We need a remote-controlled mower on rubber tracks for banks that are too steep to stand on: road verges, dam faces, orchard terraces. The buyers are contractors and councils. We're a small builder of welded grounds-care machines and sell through dealers. They do the servicing, so wear parts have to come off with ordinary spanners. Plan on 400 a year. We won't have large press tools or moulds made for this one, and we only have a few welders.

It has to cut 550 mm wide, with the height of cut set from the transmitter anywhere from 25 to 100 mm. It should climb a 30 degree bank, stand still on it with the power off, and do at least 3 km/h on the flat. Keep everything within 1.2 m long, 1.1 m wide and 650 mm high so it fits a van and goes under branches, and under 180 kg ready to work. It will run into stumps, so the middle of the front has to take 1,200 N head-on without bending. Radio control has to work at 100 m.

Blade tips stay below 96 m/s, as the mower standards want. If the radio drops out or somebody hits a stop button, the tracks stop and the engine dies. Stones and feet have to be kept from the blade front and rear, and the electrics live with rain, dust and wet clippings. The engine is fixed, because the dealers already stock it: 224 cc petrol, vertical shaft, 4.5 kW and 14 N m, run at 3,000 rpm, 24 V electric start. It has three M8 threads on a 203 mm circle and a 22.2 mm keyed shaft, 80 mm long, with a 3/8-24 thread in its end.

# The design

Sizes are in mm: x from the centreline, y rearward from the middle road wheel, z from the ground.

## What a 30 degree bank asks

At the 180 kg limit the machine weighs 1,766 N, and 883 N of that pulls downhill. I add 153 N of rolling drag, a tenth of the load square to the slope. An 11-tooth sprocket on 60 pitch has a radius of 11 × 60 / 2π = 105, so each side needs (883 + 153) / 2 × 0.105 = 54 N m to climb and 46 N m to stand.

A 550 blade at 3,000 rpm has a tip speed of π × 0.55 × 50 = 86 m/s, so it can sit directly on the crankshaft.

## Four choices that set the layout

| Question | Taken | Rejected | Why it loses |
|---|---|---|---|
| Engine | On the lifting deck, blade on its shaft | Fixed engine, belt to a spindle in the deck | The deck moves 100 up and 70 back. The belt would have to follow, and the deck would need a spindle and bearings |
| Track drive | Alternator and two electric gearmotors | Belts to two hydrostatic gearboxes | These belts would also leave a moving engine; cables simply bend |
| Sprocket | Raised, at y 198, z 296 | Low, in the rear idler's place at z 106 | The motor reaches in to x = 108, and the deck fills ±290 there |
| Lift | Four equal arms | Deck hinged at one pair of pins | Over a 301 span, 100 of lift tilts it asin(100/301) = 19° |

The tracks therefore form triangles outside a deck 574 wide inside. The price is an uncut strip of 195 on each side, 110 of it pressed down by the track, so passes must overlap.

## Track drive and its overhang

A 600 W motor at 3,000 rpm gives 1.9 N m. Three spur stages of 35.3:1 at 90% make that 61 N m, against 54 needed. The speed is 85 rpm × 0.66 m = 3.4 km/h. At the 140 N m peak the track pulls 140 / 0.105 = 1.33 kN. The sprocket overhangs the gearbox's outer bearing by 49, with the bearings 44 apart, so that bearing carries about 2.8 kN plus track tension. A 6005 is rated at about 6.5 kN static; whether that is enough isn't shown until the tension is worked out.

A 1.3 N m spring brake would hold 1.3 × 35.3 = 46 N m at the sprocket, and about 51 with gear friction helping. At 180 kg that is barely enough. Each motor therefore has a 2 N m brake: 2 × 35.3 = 71 N m, half as much again as the bank asks.

Each track runs on two 160 idlers and a 130 road wheel, on pairs of 6205 bearings over M20 bolts. Both idlers slide in slots, 35 in and 38 out, pushed by M12 jack screws. The wheels hang 90 outside the 4.76 side wall, so a 12.7 stiffener inside it hands the moment to the rear cross tube.

## Lifting 49 kg level

Deck, engine and alternator come to about 49 kg (estimate). Raised, the arms reach 161 rearward from their pivots: 49 × 9.81 × 0.161 = 77 N m. Two 1,500 N actuators on a lever of at least 94 give 282 N m, and one alone gives 141. A cross tube joins the front cranks, and two 3/8 inch tie rods turn the rear ones. A stroke of 76.2 swings the arms 43° and moves the cut from 20 to 120 in 13 s. Self-locking screws hold it.

## Blade, belt and guards

There is no deck bearing, so a stone's shock goes to the crankshaft. The blade is therefore driven through two soft M5 bolts and the clamp's friction, meant to let go near 300 N m together (estimate). A 125 pulley above the blade hub drives the alternator's 71 pulley at 3,000 × 125/71 = 5,280 rpm. A folded pedestal and a hatch shut the belt in.

Five hinged flaps hang across the front and let tall grass in. At 120 long they end 4 below the cutting plane; 90 would leave them 25 above it. A stop must still limit their inward swing, set by trials with a foot probe; tall grass will then be pressed down more. At the rear a rigid baffle stands 10 behind the blade tips, with a comb and 23 chains behind it. Clippings fall between baffle and comb.

The bumper is 19 × 50.8 × 1.6 tube on bolts 614 apart. 1,200 N in the middle gives 1,200 × 614 / 4 = 184 N m, or about 140 MPa on 1,340 mm³, against a yield of 235.

Stumps under 305 high pass below the bumper and meet the deck's front. Its sloping lip alone would take 1,200 × 0.015 = 18 N m, and a stump 50 wide would bring the 3.04 sheet to about 234 MPa, right at its yield. A 20 × 12.7 bar welded along the lip spreads the push over about 130 (estimate), which leaves 90 MPa. The push also tries to swing the arms up, with 1,200 × 0.138 = 166 N m against the actuators' 282. If one pair of arms bears it all, each takes 83 N m at its pivot, or about 45 MPa on 1,850 mm³.

## Power, stop circuit and leads

The alternator gives 1,500 W at 28 V, or 54 A. The two track controllers are rated at 30 A each, so on a long full-load climb two 12 V, 12 Ah batteries make up the difference. The alternator also takes power from the blade, so thick grass uphill is cut slowly.

The stop button opens the feed of every relay and coil. The contactor drops, the brakes set, the ignition is earthed and the fuel valve shuts. Lost radio does the same through the control board.

Batteries, controllers and switchgear sit in a rear box, with filtered fans, a hood behind the vents and floor drains. Actuator leads are clipped to the walls, and four leads cross freely to the deck. The motor plugs are keyed, and differently coded M12 sockets keep lift, engine and beacon apart. The whip antenna ends 58 above the cover.

## Making 400 a year without large tools

| Pieces | Material | Process and what it asks |
|---|---|---|
| Walls, beams, deck, pedestal | S235, 3.04 and 4.76 | Laser and press brake; bend radius equal to thickness, reliefs at corners |
| Stiffeners, lugs, cranks, sprockets, deck bar | S235, 4.76 to 12.7 | Laser; flat outlines; crank pin holes drilled |
| Box, lid, cover, hatch | DC01, 1.52 and 2.28 | Laser and press brake; press-in nuts |
| Flaps | DC01, 1.52 | Turret punch, then curled |
| Cross tubes, bumper | S235 tube | Sawn; sleeves where bolts would crush them |
| Idlers, road wheels | Grey iron | Sand-cast with 8° draft, then turned |
| Bushes, spacers, sleeves | 11SMnPb30 | Turned from bar |
| Pulleys, blade hub | C45 | Turned and broached |
| Blade | 42CrMo4, 4.76 | Laser, formed, hardened, ground |
| Tie rods, hoop, forks | S235 | Bent from rod, tube and flat bar |

Tracks, gearmotors, actuators, alternator, bearings, batteries, switchgear and fasteners are bought.

## Assembly and service

1. Weld and coat the chassis, then fit wheels, box, gearmotors and sprockets.
2. Build the deck on a bench with engine, alternator, belt and blade.
3. Pin the linkage to the chassis, hang the deck on it and pin the actuators.
4. Work the tracks on and tension them. Connect the leads, then fit batteries, cover and bumper.

The blade comes off with one centre bolt and two shear bolts. A belt change is slower: blade, hub and hatch come off, the alternator slides forward, and the belt drops out downward.

## Check against the brief

| Target | Verdict |
|---|---|
| 550 cut | Met: the blade's tips turn on a 550 circle |
| 25 to 100 height of cut | Met: 20 to 120 |
| Climb 30° | Torque met: 61 N m against 54. Grip, and the engine's oiling at that tilt, to be tested |
| Stand on 30°, power off | Torque met: brake 71 N m against 46. Grip to be tested |
| 3 km/h | Met: 3.4 |
| 1.2 × 1.1 × 0.65 m | Met: 1,071 × 967 × 555 |
| 180 kg | To be tested: 165 specified, and I estimate about 162 |
| 1,200 N on the front | Met at the middle of the bumper, about 140 MPa. Stumps under 305 high miss it and hit the bar on the deck's lip, which stands 15 ahead of it at the lowest cut: met there by sum, about 90 MPa, but the spread is an estimate, to be tested. At that cut, stumps under 139 pass below the bar to flaps and blade: missed there, since hinged flaps can't take the push. Either a lower guard bar has to be designed, or you have to rule that stumps that low don't count. The swept ends aren't rated for it |
| Tips below 96 m/s | Met: 86 |
| Stop and lost radio | Circuit provided; blade run-down to be tested. Staying upright in a stop while backing down a 30° bank: missed until the tail skid is worked out |
| Radio at 100 m | To be tested |
| Stones, feet, weather | Feet at the front: missed, since a toe can push the flaps in. Rear guards, stones and weather: to be tested |
| 400 a year, no large tools, spanner service | No large tools needed; welding hours not costed, and to be worked out against your few welders before release. Blade, belt, tracks and wheels come off with spanners, but pressed-in bearings and pivot bushes need a press, so wheels, lift shaft and rear cranks are sold with theirs fitted |

Nose-up on the bank with the deck raised, I estimate it would rear at 1.5 m/s². The controllers therefore ramp at 0.5 m/s², which makes it slow to answer the stick. A stop skips that ramp: backing down on the 2 N m brakes, it slows at about (2 × 71 / 0.105 − 883) / 180 = 2.6 m/s² and rears. A tail skid must keep it from going over backward, yet clear the ground at the foot of a 30 degree bank, where a low one would lift the tracks. Its height and reach have to be worked out, and whether it does both has to be tested.

The model that follows doesn't have the tail skid, the flaps' stop or a lower guard bar yet. The first two hold up its release, and so does the bar unless you rule such low stumps out.

design.py (build123d, millimetres) builds the pieces and their assembly, and ends with product, the parts list, where each made piece names the folder of its shop programs. Its other words: bodies: what moves as one, the first standing still; joins: how the copies of a body hold; joints: a tree, each at 0 in the pose drawn; loops: pins that close a linkage; couples: gears, screws, belts and cables; rolls: how it runs on the floor; cables: drawn only; order: each copy with the way it comes from, and how far; show: about six seconds of the product at work; along: threaded on before the wire is fixed; yearly: how many are made in a year; spec: the ratings, loads, sizes and flows of such a product; drives: what moves each axis; tools: tool points with their payload. Part 1 of 4:

FILE: design.py
"""Remote-controlled tracked slope mower, 550 mm cut.

x runs across the machine (its left side is +x), y rearward from the middle road wheel, z up from the ground.
Sizes in x are given for the left side. The deck is drawn at its lowest, with the actuators drawn in.
The radio transmitter is a bought hand set, and is left out.
"""

import math

from build123d import *


SIDES = (1, -1)  # left, right

# Sheet and plate
THIN, COVER_T, DECK_T, PLATE, THICK = 1.52, 2.28, 3.04, 4.76, 6.35
CLEAR = {3: 3.4, 4: 4.5, 5: 5.5, 6: 6.6, 8: 9, 12: 13.5, 20: 22}  # holes for screws

# Chassis
WALL_X, WALL_NOSE, WALL_REAR, WALL_BOTTOM, WALL_TOP = 325, -426, 366, 128, 440
WALL_IN, WALL_CHIN, WALL_THROAT, WALL_TOE, WALL_TOE_TOP = WALL_X - PLATE, 281, (-115, 250), -310, 158
RAIL_W, RAIL_TOP, RAIL_REAR = 32, 362, 116  # the wall's top flange
TOWER_FOOT, TOWER_FILLET = 136, 20  # the tower's front edge sweeps into the rail's bend relief
RAIL_IN, RAIL_BOLT_X = WALL_X - RAIL_W, 307
CROSS_W, CROSS_H, TUBE_WALL, TUBE_R = 25.4, 50.8, 2, 4
FRONT_CROSS = (-397.5, 326)  # y, z
REAR_CROSS = (WALL_REAR - CROSS_W / 2, 290)
STIFFENER_T, STIFFENER_W, STIFFENER_FOOT, STIFFENER_LAND = 12.7, 50, (288, 130), 6
STIFFENER_X = WALL_IN - STIFFENER_T
STAY_X, STAY_W, STAY_SCREW_Z = 232, 40, 432
NUT_PLATE_T, NUT_PLATE_W, NOSE_HOLE = 7.94, 16, 8.5
CHIN_HOLE_Z = 291
SPACER_D, SPACER_HOLE = 12.7, 13  # sleeves on M8 bolts and 8 mm rods

# Bumper
BUMPER_W, BUMPER_H, BUMPER_Z, BUMPER_WALL = 19.05, 50.8, 331, 1.6
BUMPER_Y = WALL_NOSE - BUMPER_W / 2
BUMPER_HALF, BUMPER_END, BUMPER_SWEEP, BUMPER_BOLTS = 386, 104, 30, 28

# Track, 110 x 60 x 32 links; heights count outward from its pitch line
TRACK_X, TRACK_W, TRACK_PITCH, TRACK_LINKS = 415, 110, 60, 32
TRACK_INSIDE, TRACK_OUTSIDE, TRACK_TREAD, TRACK_PATH, TRACK_GUIDE = -4, 9, 17, -9, -30
PATH_W, POCKET_W, POCKET_FLOOR, POCKET_FLANK = 28, 19, 12, 30  # a tooth has 2.5 of play along its pocket, and stands 3.15 off its sides

# Sprocket
SPROCKET = (198, 296)
TEETH, SPROCKET_T, SPROCKET_TURN = 11, 12.7, 243
SPROCKET_R = TEETH * TRACK_PITCH / (2 * math.pi)
TOOTH_H, TOOTH_ROOT, TOOTH_TIP = 14, 28, 12
RIM_OUT, RIM_IN, RIM_T = 190, 172, THICK
HUB_X, HUB_L, HUB_D, HUB_COLLAR = 389, 60, 42, 50
HUB_STEP = TRACK_X - SPROCKET_T / 2 - HUB_X
OUTPUT_D, OUTPUT_KEY, OUTPUT_KEY_L, OUTPUT_THREAD = 20, 6, 50, 14  # DIN 6885 key 6 x 6

# Lower wheels, each on two 6205 bearings and an M20 bolt
IDLER_D, ROAD_WHEEL_D, AXLE_Y = 160, 130, 297
AXLE_Z, ROAD_Z = (d / 2 - TRACK_PATH + TRACK_TREAD for d in (IDLER_D, ROAD_WHEEL_D))
WHEELS = [(-AXLE_Y, AXLE_Z), (AXLE_Y, AXLE_Z), (0, ROAD_Z)]  # front, rear, middle
WHEEL_W, WHEEL_RIM, WHEEL_WEB, WHEEL_HUB_D, WHEEL_HUB_W, WHEEL_DRAFT = 26, 7, 6, 68, 50, 8  # hub
BEARING_BORE, BEARING_D, BEARING_W, BEARING_RING = 25, 52, 15, 33.6
SEAT_D, SEAT_SHOULDER = BEARING_D - 0.02, 46
SLEEVE_D, SLEEVE_BORE, SPIGOT_D, SPIGOT_L = 31, 20.24, BEARING_BORE + 0.01, BEARING_W - 0.5

# Track beams and tensioners
BEAM_X, BEAM_TOP, BEAM_BOTTOM, BEAM_END, BEAM_NOSE = 462, 140, 70, 320, 355
SHIM = 1  # chosen from 0.5 to 1.5, to fill the welded beam
CHEEK_X = 2 * TRACK_X - BEAM_X - SHIM
SLOT_FROM, SLOT_TO, WHEEL_GAP, LUG_ROOM = 262, 335, 34, 46
CHEEK_WINDOW, CHEEK_WINDOW_AT = (190, 28), (135, 102)  # mud falls out here
FORK_W, FORK_H, FORK_BEND, FORK_NOSE = 2 * (BEAM_X - TRACK_X - PLATE), 38.1, 12, 22
FRONT_LUG_Y, REAR_LUG_Y, LUG_W = -160, 205, 30  # faces toward the wheels
FRONT_REACH, REAR_REACH = AXLE_Y + FRONT_LUG_Y, AXLE_Y - REAR_LUG_Y
FRONT_GUSSET_Y, REAR_GUSSET_Y = -93, 133  # faces toward the wheels
JACK_Z, JACK_L, FRONT_JACK_Y, REAR_JACK_Y = 160, 120, -56, 97
GUSSET_X, GUSSET_TOP, GUSSET_PEAK = 441, 176, 250

# Gearmotor: three spur stages, teeth of pinion and wheel, and module
MOTOR = (295, 386)
STAGES = [(16, 66, 1.25), (15, 55, 1.5), (12, 28, 2)]
LOBE_R = 33  # round the output wheel; the raised deck stays 6 off it
GEARBOX_X, MOTOR_X, CAP_X, CAP_END = 256, 188, 120, 108
MOTOR_D, STATOR_D, ROTOR_D, BRAKE_D, BRAKE_L, NOSE_D, NOSE_X = 124, 104, 63, 84, 44, 56, 381
GEARBOX_BOLTS = [(274, 322), (258, 426), (196, 420), (158, 368)]
CASE_JOINT, CASE_SCREWS, OIL_PLUG, OIL_PLUG_D = 302, [(173, 406), (143, 394), (126, 379)], (226, 418), 18
MOTOR_PLUG, MOTOR_PLUG_AT, PLUG_NOSE = (62, 28, 18), (154, 268, 312), (56, 14, 12)  # under the barrel, facing the box

# Lift: four equal arms; places are y, z
FRONT_PIVOT, PIVOT_SPAN = (-312, 307), 301
PIVOTS = [FRONT_PIVOT, (FRONT_PIVOT[0] + PIVOT_SPAN, FRONT_PIVOT[1])]
ARM = (92, -138)  # pivot to deck pin
CRANK_ANGLE, CRANK_R, TIE_R, LIFT_TUBE_AT = 71, 104, 61, (3, 36)
CRANK_X, LIFT_TUBE_D, LIFT_TUBE_WALL = 265, 22.225, 3
BOSS_D, BOSS_SPIGOT, BUSH_D, BUSH_L, PIVOT_D, PIN_D, PLAY = 25, 20, 14, 25, 12, 10, 0.3
WELD_PLAY = 0.8  # on each side, between welded groups
BOSS_L, SOCKET_L = RAIL_IN - WELD_PLAY - CRANK_X, WALL_IN - RAIL_IN
PIN_HOLE, TIE_EYE, SLIP_8 = 10.1, 9.7, 8.2  # drilled
EAR_X, EAR_DROP, HEAD_PIN_L, DECK_PIN_L, PIVOT_PIN_L = 297.6, 28, 45, 26, 70
UNF_D, UNF_PITCH = 9.525, 25.4 / 24  # 3/8-24
TIE_D, TIE_X, TIE_BEND, TIE_TAIL, TIE_THREAD = UNF_D, 282, 10, 36, 64
SWIVEL_D, SWIVEL_FLATS, SWIVEL_END, SWIVEL_NECK, SWIVEL_BORE = 22.225, 16, 290, 1.8, 9.9
ACTUATOR_X, ACTUATOR_TAIL, TAIL_LUG_X = 282, (-82, 396), 297
STROKE = 76.2  # between the end switches; it lifts the cut from 20 to 120

# Deck
DECK_X, DECK_TOP, DECK_FRONT, DECK_REAR, SKIRT_BOTTOM, LIP = 290, 154, -436, 322, 17, 15
ROD_D, FLAP_ROD, CHAIN_ROD = 7.938, (-424, 135), (DECK_REAR + 26, 88)
DECK_BAR_W, DECK_BAR_T = 20, 12.7  # on the lip, for stumps that pass under the bumper
FLAPS, FLAP_PITCH, FLAP_GAP, FLAP_H, FLAP_LEAN, RIB_PITCH, RIB_L, RIB_W, RIB_H = 5, 108, 1, 120, 10, 62, 74, 3, 2  # they end 4 below the cutting plane
CURL_R, CURL_ANGLE, FLAP_CORNER = 4.2, 290, 4
CHAINS, CHAIN_PITCH, CHAIN_LINKS, COMB_SLOT = 23, 24, 2, 7  # they hang as low as the skirts
BAFFLE_Y, BAFFLE_TOP = 256, 82  # 10 behind the blade's tips, and from 3 below its edges
BAFFLE_SOLE, BAFFLE_FLANGE = 40, 20  # the lower flange meets stumps in reverse
ENGINE_Y, FOOT_CIRCLE = -29, 203  # three M8 on the 8 inch circle of vertical-shaft engines
FOOT_BOLTS = [(FOOT_CIRCLE / 2 * math.cos(math.radians(a)), FOOT_CIRCLE / 2 * math.sin(math.radians(a))) for a in (30, 150, 270)]
PEDESTAL_X, PEDESTAL_TOP, PEDESTAL_REAR = 114, 190, 260
PEDESTAL_NOSE, PEDESTAL_SHOULDER = (42, -166), -112  # x and y of its front corners, and y where it is full width

# Blade and belt drive
CUT, BLADE_Z, BLADE_RISE, BLADE_W, BLADE_EDGE, BEVEL, LAND = 550, 20, 12, 50, 34, 30, 0.3
BLADE_FLAT, BLADE_KNEE, EDGE_FROM, WING_FROM, WING_L, WING_ANGLE, BLADE_BEND = 60, 115, 150, 200, 34, 30, 12
BLADE_TIP = math.sqrt((CUT / 2) ** 2 - BLADE_EDGE**2)
WING_TO, WING_ROOT_R = BLADE_TIP - 2, 6
BLADE_SEAT, BLADE_MIDDLE_W = BLADE_Z + BLADE_RISE + PLATE, 68
BLADE_BOLTS, SHEAR_BOLT = 58, 5  # two soft M5 and the clamp's friction let go at 300 N m; the crankshaft bears 500
CRANKSHAFT_D, CRANKSHAFT_L, CRANKSHAFT_KEY = 22.225, 80, 4.76  # 7/8 inch, 3/16 key, 3/8-24 bolt
BLADE_HUB_D, BLADE_HUB_FLANGE, BLADE_HUB_FLANGE_T, BLADE_HUB_RELIEF, BLADE_HUB_BORE_L = 41, 72, 10, 28, 55
BLADE_WASHER_D, BLADE_WASHER_T, BLADE_WASHER_BORE, BLADE_PILOT, BLADE_PILOT_L, BLADE_BOLT_L = 42, 5, 10, BLADE_HUB_RELIEF - 0.1, 12, 114.3
BELT_Z, BELT_W, BELT_H, BELT_ABOVE, GROOVE_ANGLE, GROOVE_DEPTH = 174, 13, 8, 3.3, 38, 12
ENGINE_PULLEY, ALTERNATOR_PULLEY, PULLEY_W, PULLEY_HUB_L = 125, 71, 18, 23
BELT_CENTRES, BELT_SETTING = 228, 10  # the alternator stands 21 from the tank, and slides 10 each way
ALTERNATOR_Y, ALTERNATOR_R, ALTERNATOR_EARS, EAR_T, ALTERNATOR_SHAFT, ALTERNATOR_KEY = ENGINE_Y + BELT_CENTRES, 54, 144, 10, 15, 5
EAR_BOLTS = [(s * ALTERNATOR_EARS / 2, BELT_CENTRES) for s in SIDES]
TENSION_LUG_Y, TENSION_H, TENSION_L = ALTERNATOR_Y - ALTERNATOR_R - BELT_SETTING - 2, 12, 40
HATCH_OPENING, ACCESS_HOLE = [(0, 0, 75), (0, BELT_CENTRES, 48)], 24  # from the crankshaft
HATCH = [(0, 0, 119), (68, BELT_CENTRES + 26, 30), (-68, BELT_CENTRES + 26, 30)]
HATCH_BOLTS = [(s * x, y) for x, y in ((88, -56), (90, 112), (72, BELT_CENTRES + 34)) for s in SIDES]
PULLEY_Z = BELT_Z - PULLEY_W / 2

# Top cover and beacon
COVER_X, COVER_TOP, COVER_BEND, COVER_REAR, COVER_LIP = 326, 462, 212, 386, 17
WING_FRONT, WING_SLOPE, WING_X, WING_NOSE_X, BAY_REAR = -22, 12.5, 176, 207, 222
WING_L_COVER = (COVER_BEND - WING_FRONT) / math.cos(math.radians(WING_SLOPE))
FOOT_W, FOOT_L, FOOT_BOLT_Y = 26, 34, -42
PAD_AT, PAD_W, PAD_L = (250, -122), 100, 104  # along the wing from the bend
COVER_SCREWS = [(150, 378), (-150, 378)]
BEACON_Y, BEACON_CIRCLE, BRACKET_FRONT, BRACKET_W = 424, 120, 315, 64
BRACKET_T, BLOCK_T, BEACON_LUG = DECK_T, DECK_T, 5
BEACON_Z = COVER_TOP + BLOCK_T + BRACKET_T
BEACON_LEAD_Y, LEAD_HOLE = 358, 8
BEACON_SCREWS = [(BEACON_CIRCLE / 2 * math.cos(math.radians(a)), BEACON_CIRCLE / 2 * math.sin(math.radians(a))) for a in (90, 210, 330)]
BRACKET_SCREWS = [(18, 334), (-18, 334)]

# Rear box
BOX_X, BOX_FRONT, BOX_REAR, BOX_BOTTOM, BOX_TOP = 268, WALL_REAR, 543, 262, COVER_TOP - COVER_T
BOX_RIDGE, BOX_EAVE, BOX_FLANGE, LID_FRONT, LID_LIP = 436, 400, 418, 388, 378
BOX_FLOOR, BOX_WALL = BOX_BOTTOM + THIN, BOX_FRONT + THIN
BOX_BOLTS = (-225, -140, 140, 225)
KNOBS = [(242, 402), (-242, 402)]
LID_SCREWS = [(242, 388), (-242, 388)]  # x, z
VENT_D, VENT_PITCH, VENT_GRID, VENT_Z = 4, (18, 15), (11, 5), 396
FAN, FAN_PITCH, FAN_DEPTH, FILTER_T = (416, 372), 71.5, 25, 1.5  # 80 mm fan; the left one draws in, and the right one blows out
FAN_X = BOX_X - THIN - FILTER_T
SEAL_T, LID_GAP, SEAL_W, EDGE_SEAL_W = 3, 2, 25, 10  # foam tape under the lid, squeezed by a third
DRAIN_D, DRAINS = 6, [(s * x, y) for x, y in ((255, 378), (255, 532), (64, 375)) for s in SIDES]
HOOP_D, HOOP_WALL, HOOP_BEND, HOOP_FRONT, HOOP_Y, HOOP_Z = 22.225, 1.5, 45, 495, 600, 298
HOOP_X = BOX_X + HOOP_D / 2
CLINCH = {5: (6.4, 8.7, 2), 6: (8.7, 11, 4)}  # shank, body, height of self-clinching nuts

# Inside the box
BATTERY, BATTERY_Y = (151, 98, 95), 489
STRAP_W, STRAP_FOOT, STRAP_SCREW, STRAP_TAB = 40, 26, 168, 25
CONTROLLER, CONTROLLER_AT, CONTROLLER_HOLES = (70, 126, 40), (222, 458), 100
HOOD_W, HOOD_DEPTH, HOOD_BOTTOM, HOOD_TOP = 194, 13, 360, 431.5
UNIT_PITCH, UNIT_Y, UNIT_HOLES = 64, 404, 36
CONTACTOR_AT, SOLENOID_AT, FUSE_AT, BREAKER_AT = UNITS = [(k * UNIT_PITCH, UNIT_Y) for k in (-1.5, -0.5, 0.5, 1.5)]
GRIP_Z, GRIP_X, PHASE_X = 331, {"starter": -48, "earth": 0, "charge": 22, "hall": 130}, (177, 162, 147)  # where the box's leads leave it
GRIP = {5: (10, 9, 13, 5.6, 14), 6: (11.1, 10, 14.1, 6, 15)}  # strain relief bushings by lead: hole, flats, head, its height, length
GRIPS = {5: [s * x for s in SIDES for x in PHASE_X], 6: [*GRIP_X.values(), -GRIP_X["hall"]]}
LIFT_PORTS, ENGINE_PORT, BEACON_PORT = [(s * 92, GRIP_Z) for s in SIDES], (62, GRIP_Z), (80, 445)  # x, z of M12 sockets, IEC 61076-2-101
PORTS, PORT_THREAD, PORT_FACE, PORT_TAIL, PORT_PLUG_L = [*LIFT_PORTS, ENGINE_PORT, BEACON_PORT], 16, 4, 15, 46.5
CLIPS, CLIP_REACH = [(112, 335), (62, 335)], 6  # y, z on the side walls
STOP_AT, KEY_AT, METER_AT, ANTENNA_AT = PANEL = [(x, 345) for x in (190, -204, -241, -167)]  # x, z; 22 mm panel holes
WHIP_REACH, WHIP_H = 38, 175  # its upper third stands above the cover
BOARD, BOARD_Z, STANDOFF = (220, 90, 1.6), 396, 20
BOARD_HOLES = [(x, y) for x in (-105, -35, 35, 105) for y in (-40, 40)]
RECEIVER_AT = (170, 410)
SOCKET_ROW = 36  # the board's sockets: x on the board, and row
SOCKETS = {"left lift": (-88, -1), "left drive": (-68, -1), "supply": (-50, -1), "key": (-20, -1), "starter": (12, -1), "contactor": (48, -1), "right lift": (88, -1),
           "receiver": (-84, 1), "left fan": (-64, 1), "stop": (-49, 1), "beacon": (-22, 1), "voltmeter": (16, 1), "right drive": (52, 1), "right fan": (69, 1), "engine": (88, 1)}


BELOW, ABOVE = (Align.CENTER, Align.CENTER, Align.MAX), (Align.CENTER, Align.CENTER, Align.MIN)


def polar(r, angle, centre=(0, 0)):
    return centre[0] + r * math.cos(math.radians(angle)), centre[1] + r * math.sin(math.radians(angle))


def shifted(a, b):
    return a[0] + b[0], a[1] + b[1]


def bearing_of(a, b):
    return math.degrees(math.atan2(b[1] - a[1], b[0] - a[0]))


def tangents(circles):
    """For circles (x, y, r) in anticlockwise order, the angle at which a taut band leaves each."""
    return [bearing_of(a, b) - math.degrees(math.acos((a[2] - b[2]) / math.dist(a[:2], b[:2]))) for a, b in zip(circles, circles[1:] + circles[:1])]


def hull(circles, grow=0):
    """The face inside a taut band round circles (x, y, r) in anticlockwise order."""
    circles = [(x, y, r + grow) for x, y, r in circles]
    leave, edges = tangents(circles), []
    for k, (a, b) in enumerate(zip(circles, circles[1:] + circles[:1])):
        wrap = (leave[k] - leave[k - 1]) % 360
        edges.append(Edge.make_three_point_arc(*(polar(a[2], leave[k] - wrap * f, a) for f in (1, 0.5, 0))))
        edges.append(Edge.make_line(polar(a[2], leave[k], a), polar(b[2], leave[k], b)))
    return Face(Wire(edges))


def outline(*corners):
    """A polygon face; a corner (x, y, r) is rounded."""
    face = Face(Wire.make_polygon([c[:2] for c in corners]))
    for x, y, *r in corners:
        if r:
            face = face.fillet_2d(r[0], [face.vertices().sort_by_distance((x, y, 0))[0]])
    return face if face.normal_at().Z > 0 else -face


def turns(line):
    """At each corner of an open line, the way it comes and how far it turns left."""
    ways = [bearing_of(a, b) for a, b in zip(line, line[1:])]
    return [(come, (go - come + 180) % 360 - 180) for come, go in zip(ways[:1] + ways, ways + ways[-1:])]


def mitred(line, t):
    """The line's corners, moved t to its right."""
    return [polar(t / math.cos(math.radians(turn / 2)), come + turn / 2 - 90, point) for point, (come, turn) in zip(line, turns(line))]


def folded(line, t, r=None):
    """Section of a sheet of thickness t, bent with inside radius r, that lies to the right of its mould line."""
    r = r or t
    radii = [[(), ()] if not turn else [(r,), (r + t,)] if turn > 0 else [(r + t,), (r,)] for come, turn in turns(line)]
    near = [(*point, *radius[0]) for point, radius in zip(line, radii)]
    far = [(*point, *radius[1]) for point, radius in zip(mitred(line, t), radii)]
    return outline(*near, *far[::-1])


def turned(*corners):
    """A solid about z from corners (radius, z)."""
    return Solid.revolve(Plane.XZ * outline(*corners), 360, Axis.Z)


def holes(plane, places, d, depth):
    """Drills the part under construction from a plane, to both sides."""
    with BuildSketch(plane) as circles:
        with Locations(*places):
            Circle(d / 2)
    extrude(circles.sketch, depth, both=True, mode=Mode.SUBTRACT)


def across_y(y):
    """The plane at y whose coordinates are x and z."""
    return Plane.XZ.offset(-y)


def keyway(width, reach):
    return outline((0, -width / 2), (reach, -width / 2), (reach, width / 2), (0, width / 2))


def box_section(w, h, wall):
    with BuildSketch(mode=Mode.PRIVATE) as section:
        RectangleRounded(w, h, TUBE_R)
        RectangleRounded(w - 2 * wall, h - 2 * wall, TUBE_R - wall, mode=Mode.SUBTRACT)
    return section.sketch


def flatted(d, flats):
    """A circle with two flats."""
    with BuildSketch(mode=Mode.PRIVATE) as section:
        Circle(d / 2)
        Rectangle(2 * d, flats, mode=Mode.INTERSECT)
    return section.sketch


def oval(length, width):
    """A slot along y, measured overall."""
    return hull([(0, s * (length - width) / 2, width / 2) for s in SIDES])


# ---------------------------------------------------------------- chassis and bumper


NOSE_HOLES = [(RAIL_BOLT_X - WALL_X, z) for z in (BUMPER_Z + BUMPER_BOLTS / 2, BUMPER_Z - BUMPER_BOLTS / 2, CHIN_HOLE_Z)]
NUT_PLATE_HOLES = [(0, s * BUMPER_BOLTS / 2) for s in SIDES]


def make_left_wall():
    """Folded inward at its top and nose; the gearmotor sits on its tower, the track beam along its foot. x counts from its outer face."""
    bend, face = 2 * PLATE, Plane.YZ
    front, top = WALL_NOSE + bend, RAIL_TOP - bend
    with BuildPart() as wall:
        with BuildSketch(face):
            add(outline((WALL_TOE, WALL_BOTTOM), (BEAM_END + 10, WALL_BOTTOM, 5), (WALL_REAR, BOX_BOTTOM - 10, 20), (WALL_REAR, 340, 20), (312, WALL_TOP, 10),
                        (200, WALL_TOP, 20), (165, 420, 20), (TOWER_FOOT, top - 3, TOWER_FILLET), (RAIL_REAR, top - 3, 2.9), (RAIL_REAR, top), (front, top),
                        (front, WALL_CHIN), (*WALL_THROAT, 15), (WALL_THROAT[0] - 10, WALL_TOE_TOP, 15), (WALL_TOE, WALL_TOE_TOP, 5)))
        extrude(amount=-PLATE)
        extrude(across_y(RAIL_REAR) * folded([(-RAIL_W, RAIL_TOP), (0, RAIL_TOP), (0, top - 5)], PLATE), RAIL_REAR - front - 1)
        extrude(Plane.XY.offset(WALL_CHIN) * folded([(0, front + 5), (0, WALL_NOSE), (-RAIL_W, WALL_NOSE)], PLATE), top - WALL_CHIN - 1)
        extrude(across_y(WALL_NOSE) * outline((-RAIL_W, top - 2), (-bend - 1, top - 2), (-bend - 1, RAIL_TOP, 2), (-RAIL_W, RAIL_TOP, 2)), -PLATE)
        holes(face, [SPROCKET], NOSE_D + 0.4, PLATE)
        holes(face, GEARBOX_BOLTS, CLEAR[8], PLATE)
        holes(face, [OIL_PLUG], OIL_PLUG_D + 4, PLATE)
        holes(face, PIVOTS, BOSS_SPIGOT + 0.3, PLATE)
        holes(across_y(WALL_NOSE), NOSE_HOLES, NOSE_HOLE, PLATE)  # the upper two for the bumper
        holes(Plane.XY.offset(RAIL_TOP), [(RAIL_BOLT_X - WALL_X, FOOT_BOLT_Y)], CLINCH[6][0], PLATE)  # for the cover's foot
    return wall.part


def make_right_wall():
    return mirror(make_left_wall(), Plane.YZ)


def make_wall_stiffener():
    """Inside the wall, from the track beam up behind the whole end of the rear cross tube; it carries the track's overhang"""
    (y0, z0), half, under = STIFFENER_FOOT, STIFFENER_W / 2, REAR_CROSS[1] - CROSS_H / 2
    front, top = WALL_REAR - CROSS_W - STIFFENER_LAND, under + CROSS_H + STIFFENER_LAND
    with BuildPart() as stiffener:
        extrude(outline((y0 - half, z0, 3), (y0 + half, z0, 3), (WALL_REAR, under, 10), (WALL_REAR, top, 3), (front, top, 3), (front, under, 20)), STIFFENER_T)
    return stiffener.part


def make_nut_plate():
    """Welded behind the wall's nose, and tapped M8 for the bumper"""
    with BuildPart() as plate:
        with BuildSketch():
            RectangleRounded(NUT_PLATE_W, BUMPER_BOLTS + NUT_PLATE_W, 3)
        extrude(amount=NUT_PLATE_T)
        holes(Plane.XY, NUT_PLATE_HOLES, 8, NUT_PLATE_T)
    return plate.part


def make_box_stay():
    """Stands on the rear cross tube, and holds the top of the box; origin on its M6 thread"""
    foot, half = REAR_CROSS[1] + CROSS_H / 2 - STAY_SCREW_Z, STAY_W / 2
    with BuildPart() as stay:
        extrude(outline((-half, foot), (half, foot), (12, 12, 10), (-12, 12, 10)), THICK)
        holes(Plane.XY, [(0, 0)], 6, THICK)
    return stay.part


def welded_boss(spigot, length, bore):
    """Its spigot passes through a plate, and is welded there."""
    with BuildPart() as boss:
        Cylinder(BOSS_SPIGOT / 2, spigot, align=ABOVE)
        with Locations((0, 0, spigot)):
            Cylinder(BOSS_D / 2, length - spigot, align=ABOVE)
        holes(Plane.XY, [(0, 0)], bore, length)
        chamfer(boss.edges().group_by(Axis.Z)[0] + boss.edges().group_by(Axis.Z)[-1], 0.5)
    return boss.part


def make_pivot_socket():
    """Holds a pivot pin in the side wall"""
    return welded_boss(PLATE, PLATE + SOCKET_L, PIVOT_D + 0.1)


def make_front_cross_tube():
    with BuildPart() as tube:
        extrude(Plane.YZ * box_section(CROSS_W, CROSS_H, TUBE_WALL), WALL_IN, both=True)
    return tube.part


def make_rear_cross_tube():
    with BuildPart() as tube:
        extrude(Plane.YZ * box_section(CROSS_W, CROSS_H, TUBE_WALL), STIFFENER_X, both=True)
        holes(Plane.XZ, [(x, 0) for x in BOX_BOLTS], CLEAR[8], CROSS_W)
        holes(across_y(CROSS_W / 2), [(x, 0) for x in BOX_BOLTS], SPACER_HOLE, TUBE_R)
    return tube.part


def plain_sleeve(length):
    with BuildPart() as sleeve:
        Cylinder(SPACER_D / 2, length, align=ABOVE)
        holes(Plane.XY, [(0, 0)], SLIP_8, length)
    return sleeve.part


BOX_SLEEVE_L, BUMPER_SLEEVE_L = CROSS_W - TUBE_WALL, BUMPER_W - BUMPER_WALL


def make_box_sleeve():
    """Keeps its bolt from crushing the cross tube"""
    return plain_sleeve(BOX_SLEEVE_L)


def make_bumper_sleeve():
    """Keeps its bolt from crushing the bumper"""
    return plain_sleeve(BUMPER_SLEEVE_L)


def beam_side(top):
    """Outline of the beam's flange and cheek, in y and z, with the axle slots."""
    nose = (BEAM_TOP - 2 * PLATE - BEAM_BOTTOM) / 2 - 0.5
    with BuildSketch(mode=Mode.PRIVATE) as side:
        with Locations((0, BEAM_BOTTOM + nose)):
            SlotOverall(2 * BEAM_NOSE, 2 * nose)
        with Locations((0, top)):
            Rectangle(2 * BEAM_END, nose, align=(Align.CENTER, Align.MAX))
        with Locations(*[(s * (SLOT_FROM + SLOT_TO) / 2, AXLE_Z) for s in SIDES]):
            SlotCenterToCenter(SLOT_TO - SLOT_FROM, CLEAR[20], mode=Mode.SUBTRACT)
        with Locations((0, ROAD_Z)):
            Circle(CLEAR[20] / 2, mode=Mode.SUBTRACT)
    return side.sketch


def make_left_beam():
    """An angle whose top reaches the side wall; x counts from the middle of the track."""
    with BuildPart() as beam:
        extrude(Plane.XZ * folded([(WALL_X - TRACK_X, BEAM_TOP), (BEAM_X - TRACK_X, BEAM_TOP), (BEAM_X - TRACK_X, BEAM_BOTTOM - 1)], PLATE), BEAM_NOSE, both=True)
        extrude(Plane.YZ * beam_side(BEAM_TOP), TRACK_X - WALL_X, both=True, mode=Mode.INTERSECT)
        with BuildSketch(Plane.XY.offset(BEAM_TOP)):
            with Locations((0, -BEAM_END), (0, BEAM_END)):
                RectangleRounded(WHEEL_HUB_W + 4, 2 * (BEAM_END - SLOT_FROM + WHEEL_HUB_D / 4), 5)
            RectangleRounded(WHEEL_GAP, ROAD_WHEEL_D - 10, 5)
            for way, lug in ((-1, FRONT_LUG_Y), (1, REAR_LUG_Y)):  # an end wheel and its fork's lug slide in one opening
                with Locations((0, way * BEAM_END)):
                    RectangleRounded(WHEEL_GAP, 2 * (BEAM_END - way * lug + LUG_ROOM), 5)
        extrude(amount=-PLATE, mode=Mode.SUBTRACT)
    return beam.part


def make_right_beam():
    return mirror(make_left_beam(), Plane.YZ)


def make_beam_cheek():
    with BuildPart() as cheek:
        with BuildSketch():
            add(beam_side(BEAM_TOP - PLATE))
            with Locations(*[(s * CHEEK_WINDOW_AT[0], CHEEK_WINDOW_AT[1]) for s in SIDES]):
                SlotOverall(*CHEEK_WINDOW, mode=Mode.SUBTRACT)
        extrude(amount=PLATE)
    return cheek.part


def make_gusset():
    """Stands across the beam, and takes the jack screw's thrust."""
    with BuildPart() as gusset:
        with BuildSketch():
            add(outline((WALL_X, BEAM_TOP), (GUSSET_X, BEAM_TOP), (GUSSET_X, GUSSET_TOP, 22), (WALL_X + 8, GUSSET_TOP, 45), (WALL_X + 8, GUSSET_PEAK), (WALL_X, GUSSET_PEAK)))
        extrude(amount=PLATE)
        holes(Plane.XY, [(TRACK_X, JACK_Z)], CLEAR[12], PLATE)
    return gusset.part


def make_tail_lug():
    """Stands on the rail and holds the actuator's tail; origin at its bolt."""
    foot = RAIL_TOP - ACTUATOR_TAIL[1]
    with BuildPart() as lug:
        with BuildSketch():
            add(outline((-15, foot), (15, foot), (13, 13, 12), (-13, 13, 12)))
        extrude(amount=THICK)
        holes(Plane.XY, [(0, 0)], CLEAR[8], THICK)
    return lug.part


BUMPER_HOLES = [(s * RAIL_BOLT_X, k * BUMPER_BOLTS / 2) for s in SIDES for k in SIDES]


def make_bumper_bar():
    with BuildPart() as bar:
        extrude(Plane.YZ * box_section(BUMPER_W, BUMPER_H, BUMPER_WALL), BUMPER_HALF + BUMPER_W, both=True)
        for side in SIDES:
            x, y = polar(1, BUMPER_SWEEP / 2)
            split(bisect_by=Plane((side * BUMPER_HALF, 0, 0), z_dir=(side * x, y, 0)), keep=Keep.BOTTOM)
        holes(Plane.XZ, BUMPER_HOLES, CLEAR[8], BUMPER_W)
        holes(across_y(BUMPER_W / 2), BUMPER_HOLES, SPACER_HOLE, TUBE_R)
    return bar.part


def make_bumper_end():
    with BuildPart() as end:
        extrude(Plane.YZ.offset(-BUMPER_W) * box_section(BUMPER_W, BUMPER_H, BUMPER_WALL), BUMPER_END + BUMPER_W)
        split(bisect_by=Plane((0, 0, 0), z_dir=(*polar(1, -BUMPER_SWEEP / 2), 0)), keep=Keep.TOP)
    return end.part


# ---------------------------------------------------------------- running gear


def wheel_half(d):
    """Corners (radius, z) of the wheel's dished face, from the hub out to the rim."""
    slope = math.tan(math.radians(WHEEL_DRAFT))
    hub, rim, deep = WHEEL_HUB_D / 2, d / 2 - WHEEL_RIM, (WHEEL_W - WHEEL_WEB) / 2
    return [(hub + 2, WHEEL_W / 2), (hub + 2 + deep * slope, WHEEL_WEB / 2, 4), (rim - deep * slope, WHEEL_WEB / 2, 4), (rim, WHEEL_W / 2)]


def wheel(d):
    hub, seat, end = WHEEL_HUB_D / 2, SEAT_D / 2, WHEEL_HUB_W / 2
    half = [(SEAT_SHOULDER / 2, end - BEARING_W), (seat, end - BEARING_W), (seat, end - 0.8), (seat + 0.8, end), (hub - 1, end), (hub, end - 1), (hub, WHEEL_W / 2),
            *wheel_half(d), (d / 2 - 1.5, WHEEL_W / 2), (d / 2, WHEEL_W / 2 - 1.5)]
    with BuildPart() as disc:
        with BuildSketch(Plane.XZ):
            add(outline(*half, *[(r, -z, *rest) for r, z, *rest in half[::-1]]))
        revolve(axis=Axis.Z)
    return disc.part


def make_idler():
    return wheel(IDLER_D)


def make_road_wheel():
    return wheel(ROAD_WHEEL_D)


SPACER_L = WHEEL_HUB_W - 2 * BEARING_W
IDLER_BUSH_L, ROAD_BUSH_L = FORK_W / 2 - PLATE - WHEEL_HUB_W / 2, FORK_W / 2 - WHEEL_HUB_W / 2


def make_bearing_spacer():
    with BuildPart() as spacer:
        Cylinder(SLEEVE_D / 2, SPACER_L, align=ABOVE)
        chamfer(spacer.edges().filter_by(GeomType.CIRCLE), 0.5)
        holes(Plane.XY, [(0, 0)], SLEEVE_BORE, SPACER_L)
    return spacer.part


def axle_bush(length):
    """Its spigot is pressed into the bearing; the collar spans from there to the fork or beam."""
    with BuildPart() as bush:
        Cylinder(SLEEVE_D / 2, length, align=ABOVE)
        Cylinder(SPIGOT_D / 2, SPIGOT_L, align=BELOW)
        chamfer(bush.edges().group_by(Axis.Z)[0] + bush.edges().group_by(Axis.Z)[-1], 0.5)
        holes(Plane.XY, [(0, 0)], SLEEVE_BORE, length + BEARING_W)
    return bush.part


def make_idler_bush():
    return axle_bush(IDLER_BUSH_L)


def make_road_wheel_bush():
    return axle_bush(ROAD_BUSH_L)


def fork(reach):
    """Flat bar bent round an end wheel; origin on the axle, its back reach away along y. Inside the beam"""
    half = FORK_W / 2
    with BuildPart() as strap:
        extrude(folded([(-half, -FORK_NOSE), (-half, reach), (half, reach), (half, -FORK_NOSE)], PLATE, FORK_BEND - PLATE / 2), FORK_H / 2, both=True)
        holes(Plane.YZ, [(0, 0)], CLEAR[20], FORK_W)
    return strap.part


def make_front_fork():
    return fork(FRONT_REACH)


def make_rear_fork():
    return fork(REAR_REACH)


def make_fork_lug():
    """Welded to a fork's back, and stands up through the beam; origin on the jack screw."""
    foot, half = AXLE_Z - JACK_Z - FORK_H / 2 + 8, LUG_W / 2
    with BuildPart() as lug:
        with BuildSketch():
            add(outline((-half, foot), (half, foot), (half, half, 10), (-half, half, 10)))
        extrude(amount=THICK)
        holes(Plane.XY, [(0, 0)], CLEAR[12], THICK)
    return lug.part


def make_sprocket():
    root = SPROCKET_R + TRACK_PATH
    with BuildPart() as plate:
        with BuildSketch():
            Circle(root)
            with PolarLocations(0, TEETH):
                add(outline((root - 3, -TOOTH_ROOT / 2), (root + TOOTH_H, -TOOTH_TIP / 2, 4), (root + TOOTH_H, TOOTH_TIP / 2, 4), (root - 3, TOOTH_ROOT / 2)))
            with PolarLocations(0, 4):
                add(hull([(42, 0, 8), (66, -19, 11), (70, 0, 11), (66, 19, 11)]), mode=Mode.SUBTRACT)
            Circle(HUB_D / 2 + 0.2, mode=Mode.SUBTRACT)
        extrude(amount=SPROCKET_T)
    return plate.part


def make_sprocket_rim():
    with BuildPart() as rim:
        with BuildSketch():
            Circle(RIM_OUT / 2)
            Circle(RIM_IN / 2, mode=Mode.SUBTRACT)
        extrude(amount=RIM_T)
    return rim.part


def keyed_bore(d, key, length, start=0):
    """Bores the part under construction for a shaft and its parallel key, with lead-ins."""
    r, end = d / 2 + 0.015, start + length
    add(turned((0, start), (r + 0.5, start), (r, start + 0.5), (r, end - 0.5), (r + 0.5, end), (0, end)), mode=Mode.SUBTRACT)
    extrude(Plane.XY.offset(start) * keyway(key, key_top(d, key) + 0.3), length, mode=Mode.SUBTRACT)


def key_top(d, key):
    return d / 2 + round(0.42 * key, 1)


def make_sprocket_hub():
    with BuildPart() as hub:
        Cylinder(HUB_D / 2, HUB_L, align=ABOVE)
        Cylinder(HUB_COLLAR / 2, HUB_STEP, align=ABOVE)
        chamfer(hub.edges().group_by(Axis.Z)[0] + hub.edges().group_by(Axis.Z)[-1], 1)
        keyed_bore(OUTPUT_D, OUTPUT_KEY, HUB_L)
    return hub.part


# ---------------------------------------------------------------- lift

CRANK_PIN, TIE_PIN = polar(CRANK_R, CRANK_ANGLE), polar(TIE_R, CRANK_ANGLE)


def bell_crank(upper_arm, pins):
    """Origin at the pivot; the long arm carries the deck."""
    with BuildPart() as crank:
        with BuildSketch():
            add(hull([(0, 0, 22), (*ARM, 13)]))
            add(hull([(0, 0, 20), (*upper_arm, 13)]))
        extrude(amount=THICK)
        holes(Plane.XY, [(0, 0)], BOSS_SPIGOT + 0.3, THICK)
        holes(Plane.XY, [ARM, *pins], PIN_HOLE, THICK)
    return crank.part


def make_front_crank():
    with BuildPart() as crank:
        add(bell_crank(CRANK_PIN, [CRANK_PIN]))
        holes(Plane.XY, [TIE_PIN], TIE_EYE, THICK)
    return crank.part


def make_rear_crank():
    return bell_crank(TIE_PIN, [TIE_PIN])


def make_pivot_boss():
    """A crank's hub, reamed for a wrapped bush."""
    return welded_boss(THICK, BOSS_L, BUSH_D)


def make_lift_tube():
    with BuildPart() as tube:
        with BuildSketch(Plane.YZ):
            Circle(LIFT_TUBE_D / 2)
            Circle(LIFT_TUBE_D / 2 - LIFT_TUBE_WALL, mode=Mode.SUBTRACT)
        extrude(amount=CRANK_X, both=True)
    return tube.part


def make_crank_ear():
    """Makes a fork of the front crank; origin on the pin in its outer face, x toward the pivot."""
    with BuildPart() as ear:
        extrude(Plane.XZ * folded([(-13, 0), (EAR_DROP, 0), (EAR_DROP, CRANK_X + THICK - EAR_X)], PLATE), 13, both=True)
        fillet(ear.edges().filter_by(Axis.Z).group_by(Axis.X)[0], 12)
        holes(Plane.XY, [(0, 0)], PIN_D + 0.3, PLATE)
    return ear.part


TIE_LEG, TIE_HOLE = TIE_X - CRANK_X + 8, TIE_X - CRANK_X + 3.4


def make_tie_rod():
    """Origin where its two legs meet: the hooked one along z, the long one along x, threaded 3/8-24 at its end."""
    with BuildPart() as rod:
        with BuildLine(Plane.XZ) as path:
            FilletPolyline((0, -TIE_LEG), (0, 0), (PIVOT_SPAN + TIE_TAIL, 0), radius=TIE_BEND)
        with BuildSketch(Plane.XY.offset(-TIE_LEG)):
            Circle(TIE_D / 2)
        sweep(path=path.line)
        holes(Plane.XZ, [(0, -TIE_HOLE)], 2, TIE_D)
    return rod.part


SWIVEL_HEAD, SWIVEL_SHANK = SWIVEL_END - CRANK_X - THICK - PLAY, THICK + 9
SWIVEL_ROD, SWIVEL_HOLE = TIE_X - CRANK_X - THICK - PLAY, THICK + PLAY + 3.9


def make_swivel():
    """Turns in the rear crank; the tie rod's nuts clamp its flats."""
    with BuildPart() as swivel:
        Cylinder(SWIVEL_D / 2, SWIVEL_HEAD, align=ABOVE)
        Cylinder(PIN_D / 2, SWIVEL_SHANK, align=BELOW)
        chamfer(swivel.edges().group_by(Axis.Z)[0], 0.5)
        with Locations(*[(s * (SWIVEL_FLATS + SWIVEL_D) / 2, 0, SWIVEL_NECK) for s in SIDES]):
            Box(SWIVEL_D, SWIVEL_D, SWIVEL_HEAD, align=ABOVE, mode=Mode.SUBTRACT)
        holes(Plane.YZ, [(0, SWIVEL_ROD)], SWIVEL_BORE, SWIVEL_D)
        holes(Plane.YZ, [(0, -SWIVEL_HOLE)], 3.2, PIN_D)
    return swivel.part


TAIL_W, TAIL_PIN, TAIL_COLLAR = 20, 12, 18
TAIL_COLLAR_L, TAIL_SLEEVE_L = TAIL_LUG_X - ACTUATOR_X - TAIL_W / 2 - PLAY, TAIL_W + 2 * PLAY


def make_tail_sleeve():
    """Bolted tight to the tail lug; the actuator swings on it."""
    with BuildPart() as sleeve:
        Cylinder(TAIL_COLLAR / 2, TAIL_COLLAR_L, align=ABOVE)
        Cylinder(TAIL_PIN / 2, TAIL_SLEEVE_L, align=BELOW)
        chamfer(sleeve.edges().group_by(Axis.Z)[0] + sleeve.edges().group_by(Axis.Z)[-1], 0.5)
        holes(Plane.XY, [(0, 0)], SLIP_8, TAIL_SLEEVE_L)
    return sleeve.part


# ---------------------------------------------------------------- deck and blade

DECK_PINS = [shifted(pivot, ARM) for pivot in PIVOTS]


def make_deck():
    """One sheet: a top with a sloping lip at the front, and two skirts that reach back to the chains' rod."""
    edge, front = DECK_TOP - 2 * DECK_T, DECK_FRONT + 2 * DECK_T * math.tan(math.radians(22.5)) + 1
    top, tail = Plane.XY.offset(DECK_TOP).shift_origin((0, ENGINE_Y, DECK_TOP)), CHAIN_ROD[0] + 14
    with BuildPart() as deck:
        extrude(Plane.XZ * folded([(-DECK_X, 0), (-DECK_X, DECK_TOP), (DECK_X, DECK_TOP), (DECK_X, 0)], DECK_T), LIP - DECK_FRONT, both=True)
        with BuildSketch(Plane.YZ):
            add(outline((front, DECK_TOP), (front, edge - 1), (DECK_FRONT - 7, edge - 1), (DECK_FRONT - LIP + 1, DECK_TOP - LIP), (-402, 56, 130), (-240, SKIRT_BOTTOM, 100),
                        (DECK_REAR - 10, SKIRT_BOTTOM, 50), (tail, CHAIN_ROD[1] - 18, 14), (tail, CHAIN_ROD[1] + 8, 14), (DECK_REAR, edge - 10, 10), (DECK_REAR, DECK_TOP)))
        extrude(amount=DECK_X, both=True, mode=Mode.INTERSECT)
        lip = [(DECK_FRONT - LIP, DECK_TOP - LIP), (DECK_FRONT, DECK_TOP), (DECK_FRONT + LIP, DECK_TOP)]
        extrude(Plane.YZ * folded(lip, DECK_T), DECK_X - 2 * DECK_T - 1, both=True)
        holes(Plane.YZ, [FLAP_ROD, CHAIN_ROD], ROD_D + 0.4, DECK_X)
        extrude(top * hull(HATCH_OPENING), -DECK_T, mode=Mode.SUBTRACT)
        holes(top, HATCH_BOLTS, CLINCH[6][0], DECK_T)
        holes(top, FOOT_BOLTS + EAR_BOLTS, ACCESS_HOLE, DECK_T)  # the bolts of engine and alternator go in here
    return deck.part


def make_deck_bar():
    """Welded along the deck's sloping lip, and spreads a stump's push; origin on the lip's edge, y up its slope"""
    with BuildPart() as bar:
        Box(2 * (DECK_X - 2 * DECK_T - 1), DECK_BAR_W, DECK_BAR_T, align=(Align.CENTER, Align.MIN, Align.MIN))
    return bar.part


def make_hatch():
    """Closes the deck under both pulleys. With blade, hub and hatch off and the alternator slid forward, the belt comes out downward"""
    with BuildPart() as hatch:
        extrude(hull(HATCH), THIN)
        holes(Plane.XY, [(0, 0)], BLADE_HUB_D + 7, THIN)
        holes(Plane.XY, HATCH_BOLTS, CLEAR[6], THIN)
    return hatch.part


def make_rear_baffle():
    """A channel between the skirts that stops stones and feet in the blade's plane. Clippings pass over it, and fall between it and the comb"""
    line = [(BAFFLE_Y + BAFFLE_SOLE, SKIRT_BOTTOM), (BAFFLE_Y, SKIRT_BOTTOM), (BAFFLE_Y, BAFFLE_TOP), (BAFFLE_Y + BAFFLE_FLANGE, BAFFLE_TOP)]
    with BuildPart() as baffle:
        extrude(Plane.YZ * folded(line, COVER_T), DECK_X - DECK_T, both=True)
    return baffle.part


CHAIN_PLACES = [(k - CHAINS // 2) * CHAIN_PITCH for k in range(CHAINS)]


def make_chain_comb():
    """The deck's rear wall, as far down as the baffle's top. The slots in its shelf keep the chains apart, and its teeth bear their rod; origin on the rod"""
    shelf, half = -ROD_D / 2 - 0.5 - COVER_T, DECK_X - 2 * DECK_T - 1
    with BuildPart() as comb:
        extrude(Plane.YZ * folded([(10, shelf), (-30, shelf), (-30, DECK_TOP - DECK_T - CHAIN_ROD[1])], COVER_T), half, both=True)
        with BuildSketch(Plane.XY.offset(shelf)):
            with Locations(*[(x, 1) for x in CHAIN_PLACES]):
                SlotOverall(32, COMB_SLOT, rotation=90)
        extrude(amount=COVER_T, mode=Mode.SUBTRACT)
    return comb.part


def make_deck_lug():
    foot = DECK_TOP - DECK_PINS[0][1]
    with BuildPart() as lug:
        with BuildSketch():
            add(outline((-17, foot), (17, foot), (13, 14, 13), (-13, 14, 13)))
        extrude(amount=PLATE)
        holes(Plane.XY, [(0, 0)], PIN_D + 0.3, PLATE)
    return lug.part


def make_pedestal():
    """Carries engine and alternator, and shuts their belt in on all sides; origin on the crankshaft in its top face."""
    foot, bend = DECK_TOP - PEDESTAL_TOP, 2 * PLATE
    half = [(x, y - ENGINE_Y) for x, y in (PEDESTAL_NOSE, (PEDESTAL_X, PEDESTAL_SHOULDER), (PEDESTAL_X, PEDESTAL_REAR))]
    rim = [(-x, y) for x, y in half[::-1]] + half
    flat = mitred([rim[-1], *rim, rim[0]], -bend)[1:-1]
    with BuildPart() as pedestal:
        extrude(outline(*flat), -PLATE)
        for a, b in zip(flat, flat[1:] + flat[:1]):
            way = bearing_of(a, b)
            across = Plane((*polar(1, way + 180, b), 0), x_dir=(*polar(1, way - 90), 0), z_dir=(*polar(1, way + 180), 0))
            extrude(across * folded([(-5, 0), (bend, 0), (bend, foot)], PLATE), math.dist(a, b) - 2)
        holes(Plane.XY, [(0, 0)], ENGINE_PULLEY + 15, PLATE)
        holes(Plane.XY, FOOT_BOLTS, CLEAR[8], PLATE)
        with BuildSketch():  # the alternator slides back to tighten the belt; the slots keep its bolts' square necks from turning
            with Locations((0, BELT_CENTRES)):
                SlotCenterToCenter(2 * BELT_SETTING, ALTERNATOR_SHAFT + 21, rotation=90)
            with Locations(*EAR_BOLTS):
                SlotCenterToCenter(2 * BELT_SETTING + 8, 8.6, rotation=90)
        extrude(amount=-PLATE, mode=Mode.SUBTRACT)
    return pedestal.part


def make_tension_lug():
    """Stands on the pedestal; its screw pushes the alternator back. Origin on its M8 thread"""
    with BuildPart() as lug:
        extrude(outline((-18, -TENSION_H), (18, -TENSION_H), (11, 11, 8), (-11, 11, 8)), THICK)
        holes(Plane.XY, [(0, 0)], 8, THICK)
    return lug.part


GUARD_ROD_HALF, GUARD_ROD_HOLE = DECK_X + 9, DECK_X + 3


def make_guard_rod():
    with BuildPart() as rod:
        Cylinder(ROD_D / 2, 2 * GUARD_ROD_HALF)
        holes(Plane.YZ, [(0, s * GUARD_ROD_HOLE) for s in SIDES], 2, ROD_D)
    return rod.part


FLAP_W, RIB_Y = FLAP_PITCH - FLAP_GAP, -FLAP_H + 12 + RIB_L / 2


def rib(z):
    """An embossed rib, walls at 45 degrees, whose foot lies at z."""
    foot, top = (oval(RIB_L + g, RIB_W + g) for g in (2 * RIB_H, 0))
    return Solid.make_loft([Pos(0, 0, z) * foot.outer_wire(), Pos(0, 0, z + RIB_H) * top.outer_wire()], ruled=True)


def make_flap():
    """Origin on the hinge; it hangs along -y with its ribs toward +z."""
    with BuildPart() as flap:
        with BuildSketch(Plane.XY.offset(CURL_R)):
            add(outline((-FLAP_W / 2, 0), (-FLAP_W / 2, -FLAP_H, FLAP_CORNER), (FLAP_W / 2, -FLAP_H, FLAP_CORNER), (FLAP_W / 2, 0)))
        extrude(amount=THIN)
        curl = Plane.XZ * outline((-FLAP_W / 2, CURL_R), (FLAP_W / 2, CURL_R), (FLAP_W / 2, CURL_R + THIN), (-FLAP_W / 2, CURL_R + THIN))
        revolve(curl, Axis((0, 0, 0), (-1, 0, 0)), CURL_ANGLE)
        with Locations(*[(s * RIB_PITCH / 2, RIB_Y) for s in SIDES]):
            add(rib(CURL_R + THIN))
            add(rib(CURL_R), mode=Mode.SUBTRACT)
    return flap.part


FLAP_SPACER_L = DECK_X - DECK_T - FLAPS * FLAP_PITCH / 2 - PLAY


def make_flap_spacer():
    return plain_sleeve(FLAP_SPACER_L)


def pulley(pitch_d, bore, key):
    """For an A-section belt; the hub stands up from z = 0."""
    top, mid = pitch_d / 2 + BELT_ABOVE, PULLEY_W / 2
    floor = BELT_W / 2 - GROOVE_DEPTH * math.tan(math.radians(GROOVE_ANGLE / 2))
    with BuildPart() as sheave:
        Cylinder(top, PULLEY_W, align=ABOVE)
        Cylinder(bore / 2 + 9, PULLEY_HUB_L, align=ABOVE)
        add(turned((top, mid - BELT_W / 2), (top, mid + BELT_W / 2), (top - GROOVE_DEPTH, mid + floor), (top - GROOVE_DEPTH, mid - floor)), mode=Mode.SUBTRACT)
        keyed_bore(bore, key, PULLEY_HUB_L)
    return sheave.part


def make_engine_pulley():
    return pulley(ENGINE_PULLEY, CRANKSHAFT_D, CRANKSHAFT_KEY)


def make_alternator_pulley():
    return pulley(ALTERNATOR_PULLEY, ALTERNATOR_SHAFT, ALTERNATOR_KEY)


BLADE_HUB_L = PULLEY_Z - BLADE_SEAT


def make_blade_hub():
    """The blade lies on its flange at z = 0; its top bears on the engine's pulley."""
    with BuildPart() as hub:
        Cylinder(BLADE_HUB_D / 2, BLADE_HUB_L, align=ABOVE)
        Cylinder(BLADE_HUB_FLANGE / 2, BLADE_HUB_FLANGE_T, align=ABOVE)
        chamfer(hub.edges().group_by(Axis.Z)[0] + hub.edges().group_by(Axis.Z)[-1], 1)
        Cylinder(BLADE_HUB_RELIEF / 2, BLADE_HUB_L - BLADE_HUB_BORE_L, align=ABOVE, mode=Mode.SUBTRACT)
        Cone(BLADE_HUB_RELIEF / 2 + 0.5, BLADE_HUB_RELIEF / 2, 0.5, align=ABOVE, mode=Mode.SUBTRACT)
        keyed_bore(CRANKSHAFT_D, CRANKSHAFT_KEY, BLADE_HUB_BORE_L, BLADE_HUB_L - BLADE_HUB_BORE_L)
        holes(Plane.XY, [(0, s * BLADE_BOLTS / 2) for s in SIDES], SHEAR_BOLT, BLADE_HUB_FLANGE_T)  # M5
    return hub.part

def make_blade_washer():
    """Its pilot centres the blade in the hub's bore, and its flange clamps it on the hub's face"""
    with BuildPart() as washer:
        Cylinder(BLADE_PILOT / 2, BLADE_PILOT_L, align=ABOVE)
        Cylinder(BLADE_WASHER_D / 2, BLADE_WASHER_T, align=BELOW)
        chamfer(washer.edges().group_by(Axis.Z)[0] + washer.edges().group_by(Axis.Z)[-1], 0.5)
        holes(Plane.XY, [(0, 0)], BLADE_WASHER_BORE, BLADE_PILOT_L)
    return washer.part


def blade_blank():
    """The blade before its edges are ground; it turns clockwise seen from above, and z = 0 is the cutting plane."""
    half, middle, crown, root = BLADE_W / 2, BLADE_MIDDLE_W / 2, BLADE_RISE + PLATE, WING_ROOT_R + 0.5
    with BuildPart() as arm:
        extrude(Plane.XZ * folded([(0, crown), (BLADE_FLAT, crown), (BLADE_KNEE, PLATE), (BLADE_TIP, PLATE)], PLATE, BLADE_BEND), BLADE_EDGE, both=True)
        with BuildSketch():
            add(outline((0, -middle), (BLADE_FLAT - 8, -half, 30), (EDGE_FROM - 10, -half, 10), (EDGE_FROM, -BLADE_EDGE), (BLADE_TIP, -BLADE_EDGE), (BLADE_TIP, 0), (WING_TO, 0, 1.5),
                        (WING_TO, root), (WING_FROM, root), (WING_FROM, 0, WING_ROOT_R), (WING_FROM - 20, 0, 12), (EDGE_FROM, half, 20), (BLADE_FLAT - 8, half, 30), (0, middle)))
        extrude(amount=crown, mode=Mode.INTERSECT)
        wing = [(-10, PLATE), (10, PLATE), polar(WING_L, WING_ANGLE, (10, PLATE))]
        extrude(Plane.YZ.offset(WING_FROM) * folded(wing, PLATE, BLADE_BEND), WING_TO - WING_FROM)
    with BuildPart() as blank:
        with PolarLocations(0, 2):
            add(arm.part)
        holes(Plane.XY, [(0, 0)], BLADE_PILOT + 0.2, crown)
        holes(Plane.XY, [(s * BLADE_BOLTS / 2, 0) for s in SIDES], CLEAR[SHEAR_BOLT], crown)
    return blank.part


def make_blade():
    edge = (-BLADE_EDGE, LAND)
    with BuildPart() as blade:
        add(blade_blank())
        bevel = Plane.YZ.offset(EDGE_FROM - 12) * outline(edge, polar(12, BEVEL, edge), (-BLADE_EDGE, 12))
        for turn in (0, 180):
            extrude(Rot(0, 0, turn) * bevel, BLADE_TIP, mode=Mode.SUBTRACT)
    return blade.part


# ---------------------------------------------------------------- cover and rear box

WING = Plane((0, COVER_BEND, COVER_TOP), x_dir=(1, 0, 0), z_dir=(0, *polar(1, 90 + WING_SLOPE)))  # the wings' top face


def make_cover():
    """A top with a lip down each side and two sloping wings, each of which ends in a lip and a foot."""
    flat_x, gap = COVER_X - 2 * COVER_T - 1, 3  # the lips stand apart by a bend relief
    tip = polar(WING_L_COVER, 180 + WING_SLOPE, (COVER_BEND, COVER_TOP))
    knee = polar(12, WING_SLOPE, tip)
    side_lip = Plane.XZ * folded([(flat_x - 5, 0), (COVER_X, 0), (COVER_X, -COVER_LIP)], COVER_T)
    with BuildPart() as cover:
        extrude(Plane.YZ * folded([knee, (COVER_BEND, COVER_TOP), (COVER_REAR, COVER_TOP)], COVER_T), flat_x)
        with BuildSketch(Plane.XY.offset(COVER_TOP - 10)):  # rounded rear corner
            add(outline((0, COVER_BEND - 300), (flat_x, COVER_BEND - 300), (flat_x, COVER_REAR, 50), (0, COVER_REAR)))
        extrude(amount=100, both=True, mode=Mode.INTERSECT)
        with BuildSketch(Plane.XY.offset(COVER_TOP)):  # the engine rises through this bay
            add(outline((-WING_X, COVER_BEND - gap), (WING_X, COVER_BEND - gap), (WING_X, BAY_REAR, 8), (-WING_X, BAY_REAR)))
        extrude(amount=10, both=True, mode=Mode.SUBTRACT)
        with BuildSketch(WING):
            add(outline((0, 0), (WING_X, 0), (WING_X, 20 - WING_L_COVER, 25), (WING_NOSE_X, 12 - WING_L_COVER), (WING_NOSE_X, -300), (0, -300)))
        extrude(amount=10, both=True, mode=Mode.SUBTRACT)
        front_lip = [(WING_FRONT, tip[1] - COVER_LIP), tip, polar(20, WING_SLOPE, tip)]
        extrude(Plane.YZ.offset(WING_NOSE_X) * folded(front_lip, COVER_T), flat_x - WING_NOSE_X)
        sole = RAIL_TOP + COVER_T
        with BuildPart(mode=Mode.PRIVATE) as foot:
            extrude(Plane.YZ.offset(flat_x - FOOT_W) * folded([(WING_FRONT - FOOT_L, sole), (WING_FRONT, sole), (WING_FRONT, tip[1] - 10)], COVER_T), FOOT_W)
            fillet(foot.edges().filter_by(Axis.Z).group_by(Axis.Y)[0], 11)
        add(foot.part)
        extrude(Pos(0, COVER_REAR - 52, COVER_TOP) * side_lip, COVER_REAR - 52 - COVER_BEND - gap)
        extrude(WING * Pos(0, -gap, 0) * side_lip, WING_L_COVER - 2 * COVER_T - 1 - gap)
        holes(Plane.XY.offset(RAIL_TOP), [(RAIL_BOLT_X, FOOT_BOLT_Y)], CLEAR[6], 2 * COVER_T)
        mirror(about=Plane.YZ)
        top = Plane.XY.offset(COVER_TOP)
        holes(top, COVER_SCREWS, CLEAR[5], COVER_T)
        holes(top, BRACKET_SCREWS, CLINCH[5][0], COVER_T)
        holes(top, [(0, BEACON_LEAD_Y)], LEAD_HOLE, COVER_T)
    return cover.part


def make_wing_pad():
    """The raised field on each wing that carries the warning labels."""
    with BuildPart() as pad:
        with BuildSketch():
            RectangleRounded(PAD_W, PAD_L, 5)
        extrude(amount=COVER_T)
    return pad.part


def make_beacon_bracket():
    """Reaches back over the lid, and comes off after two screws, to lift the batteries out; origin under the beacon."""
    with BuildPart() as bracket:
        with BuildSketch():
            add(hull([(*p, 9) for p in BEACON_SCREWS]))
            Circle(48)
            with Locations((0, (BRACKET_FRONT - BEACON_Y) / 2)):
                RectangleRounded(BRACKET_W, BEACON_Y - BRACKET_FRONT, 6)
        extrude(amount=BRACKET_T)
        holes(Plane.XY, BEACON_SCREWS, 4, BRACKET_T)  # M4
        holes(Plane.XY, [(x, y - BEACON_Y) for x, y in BRACKET_SCREWS], CLEAR[5], BRACKET_T)
        holes(Plane.XY, [(0, BEACON_LEAD_Y - BEACON_Y)], LEAD_HOLE + 6, BRACKET_T)
    return bracket.part
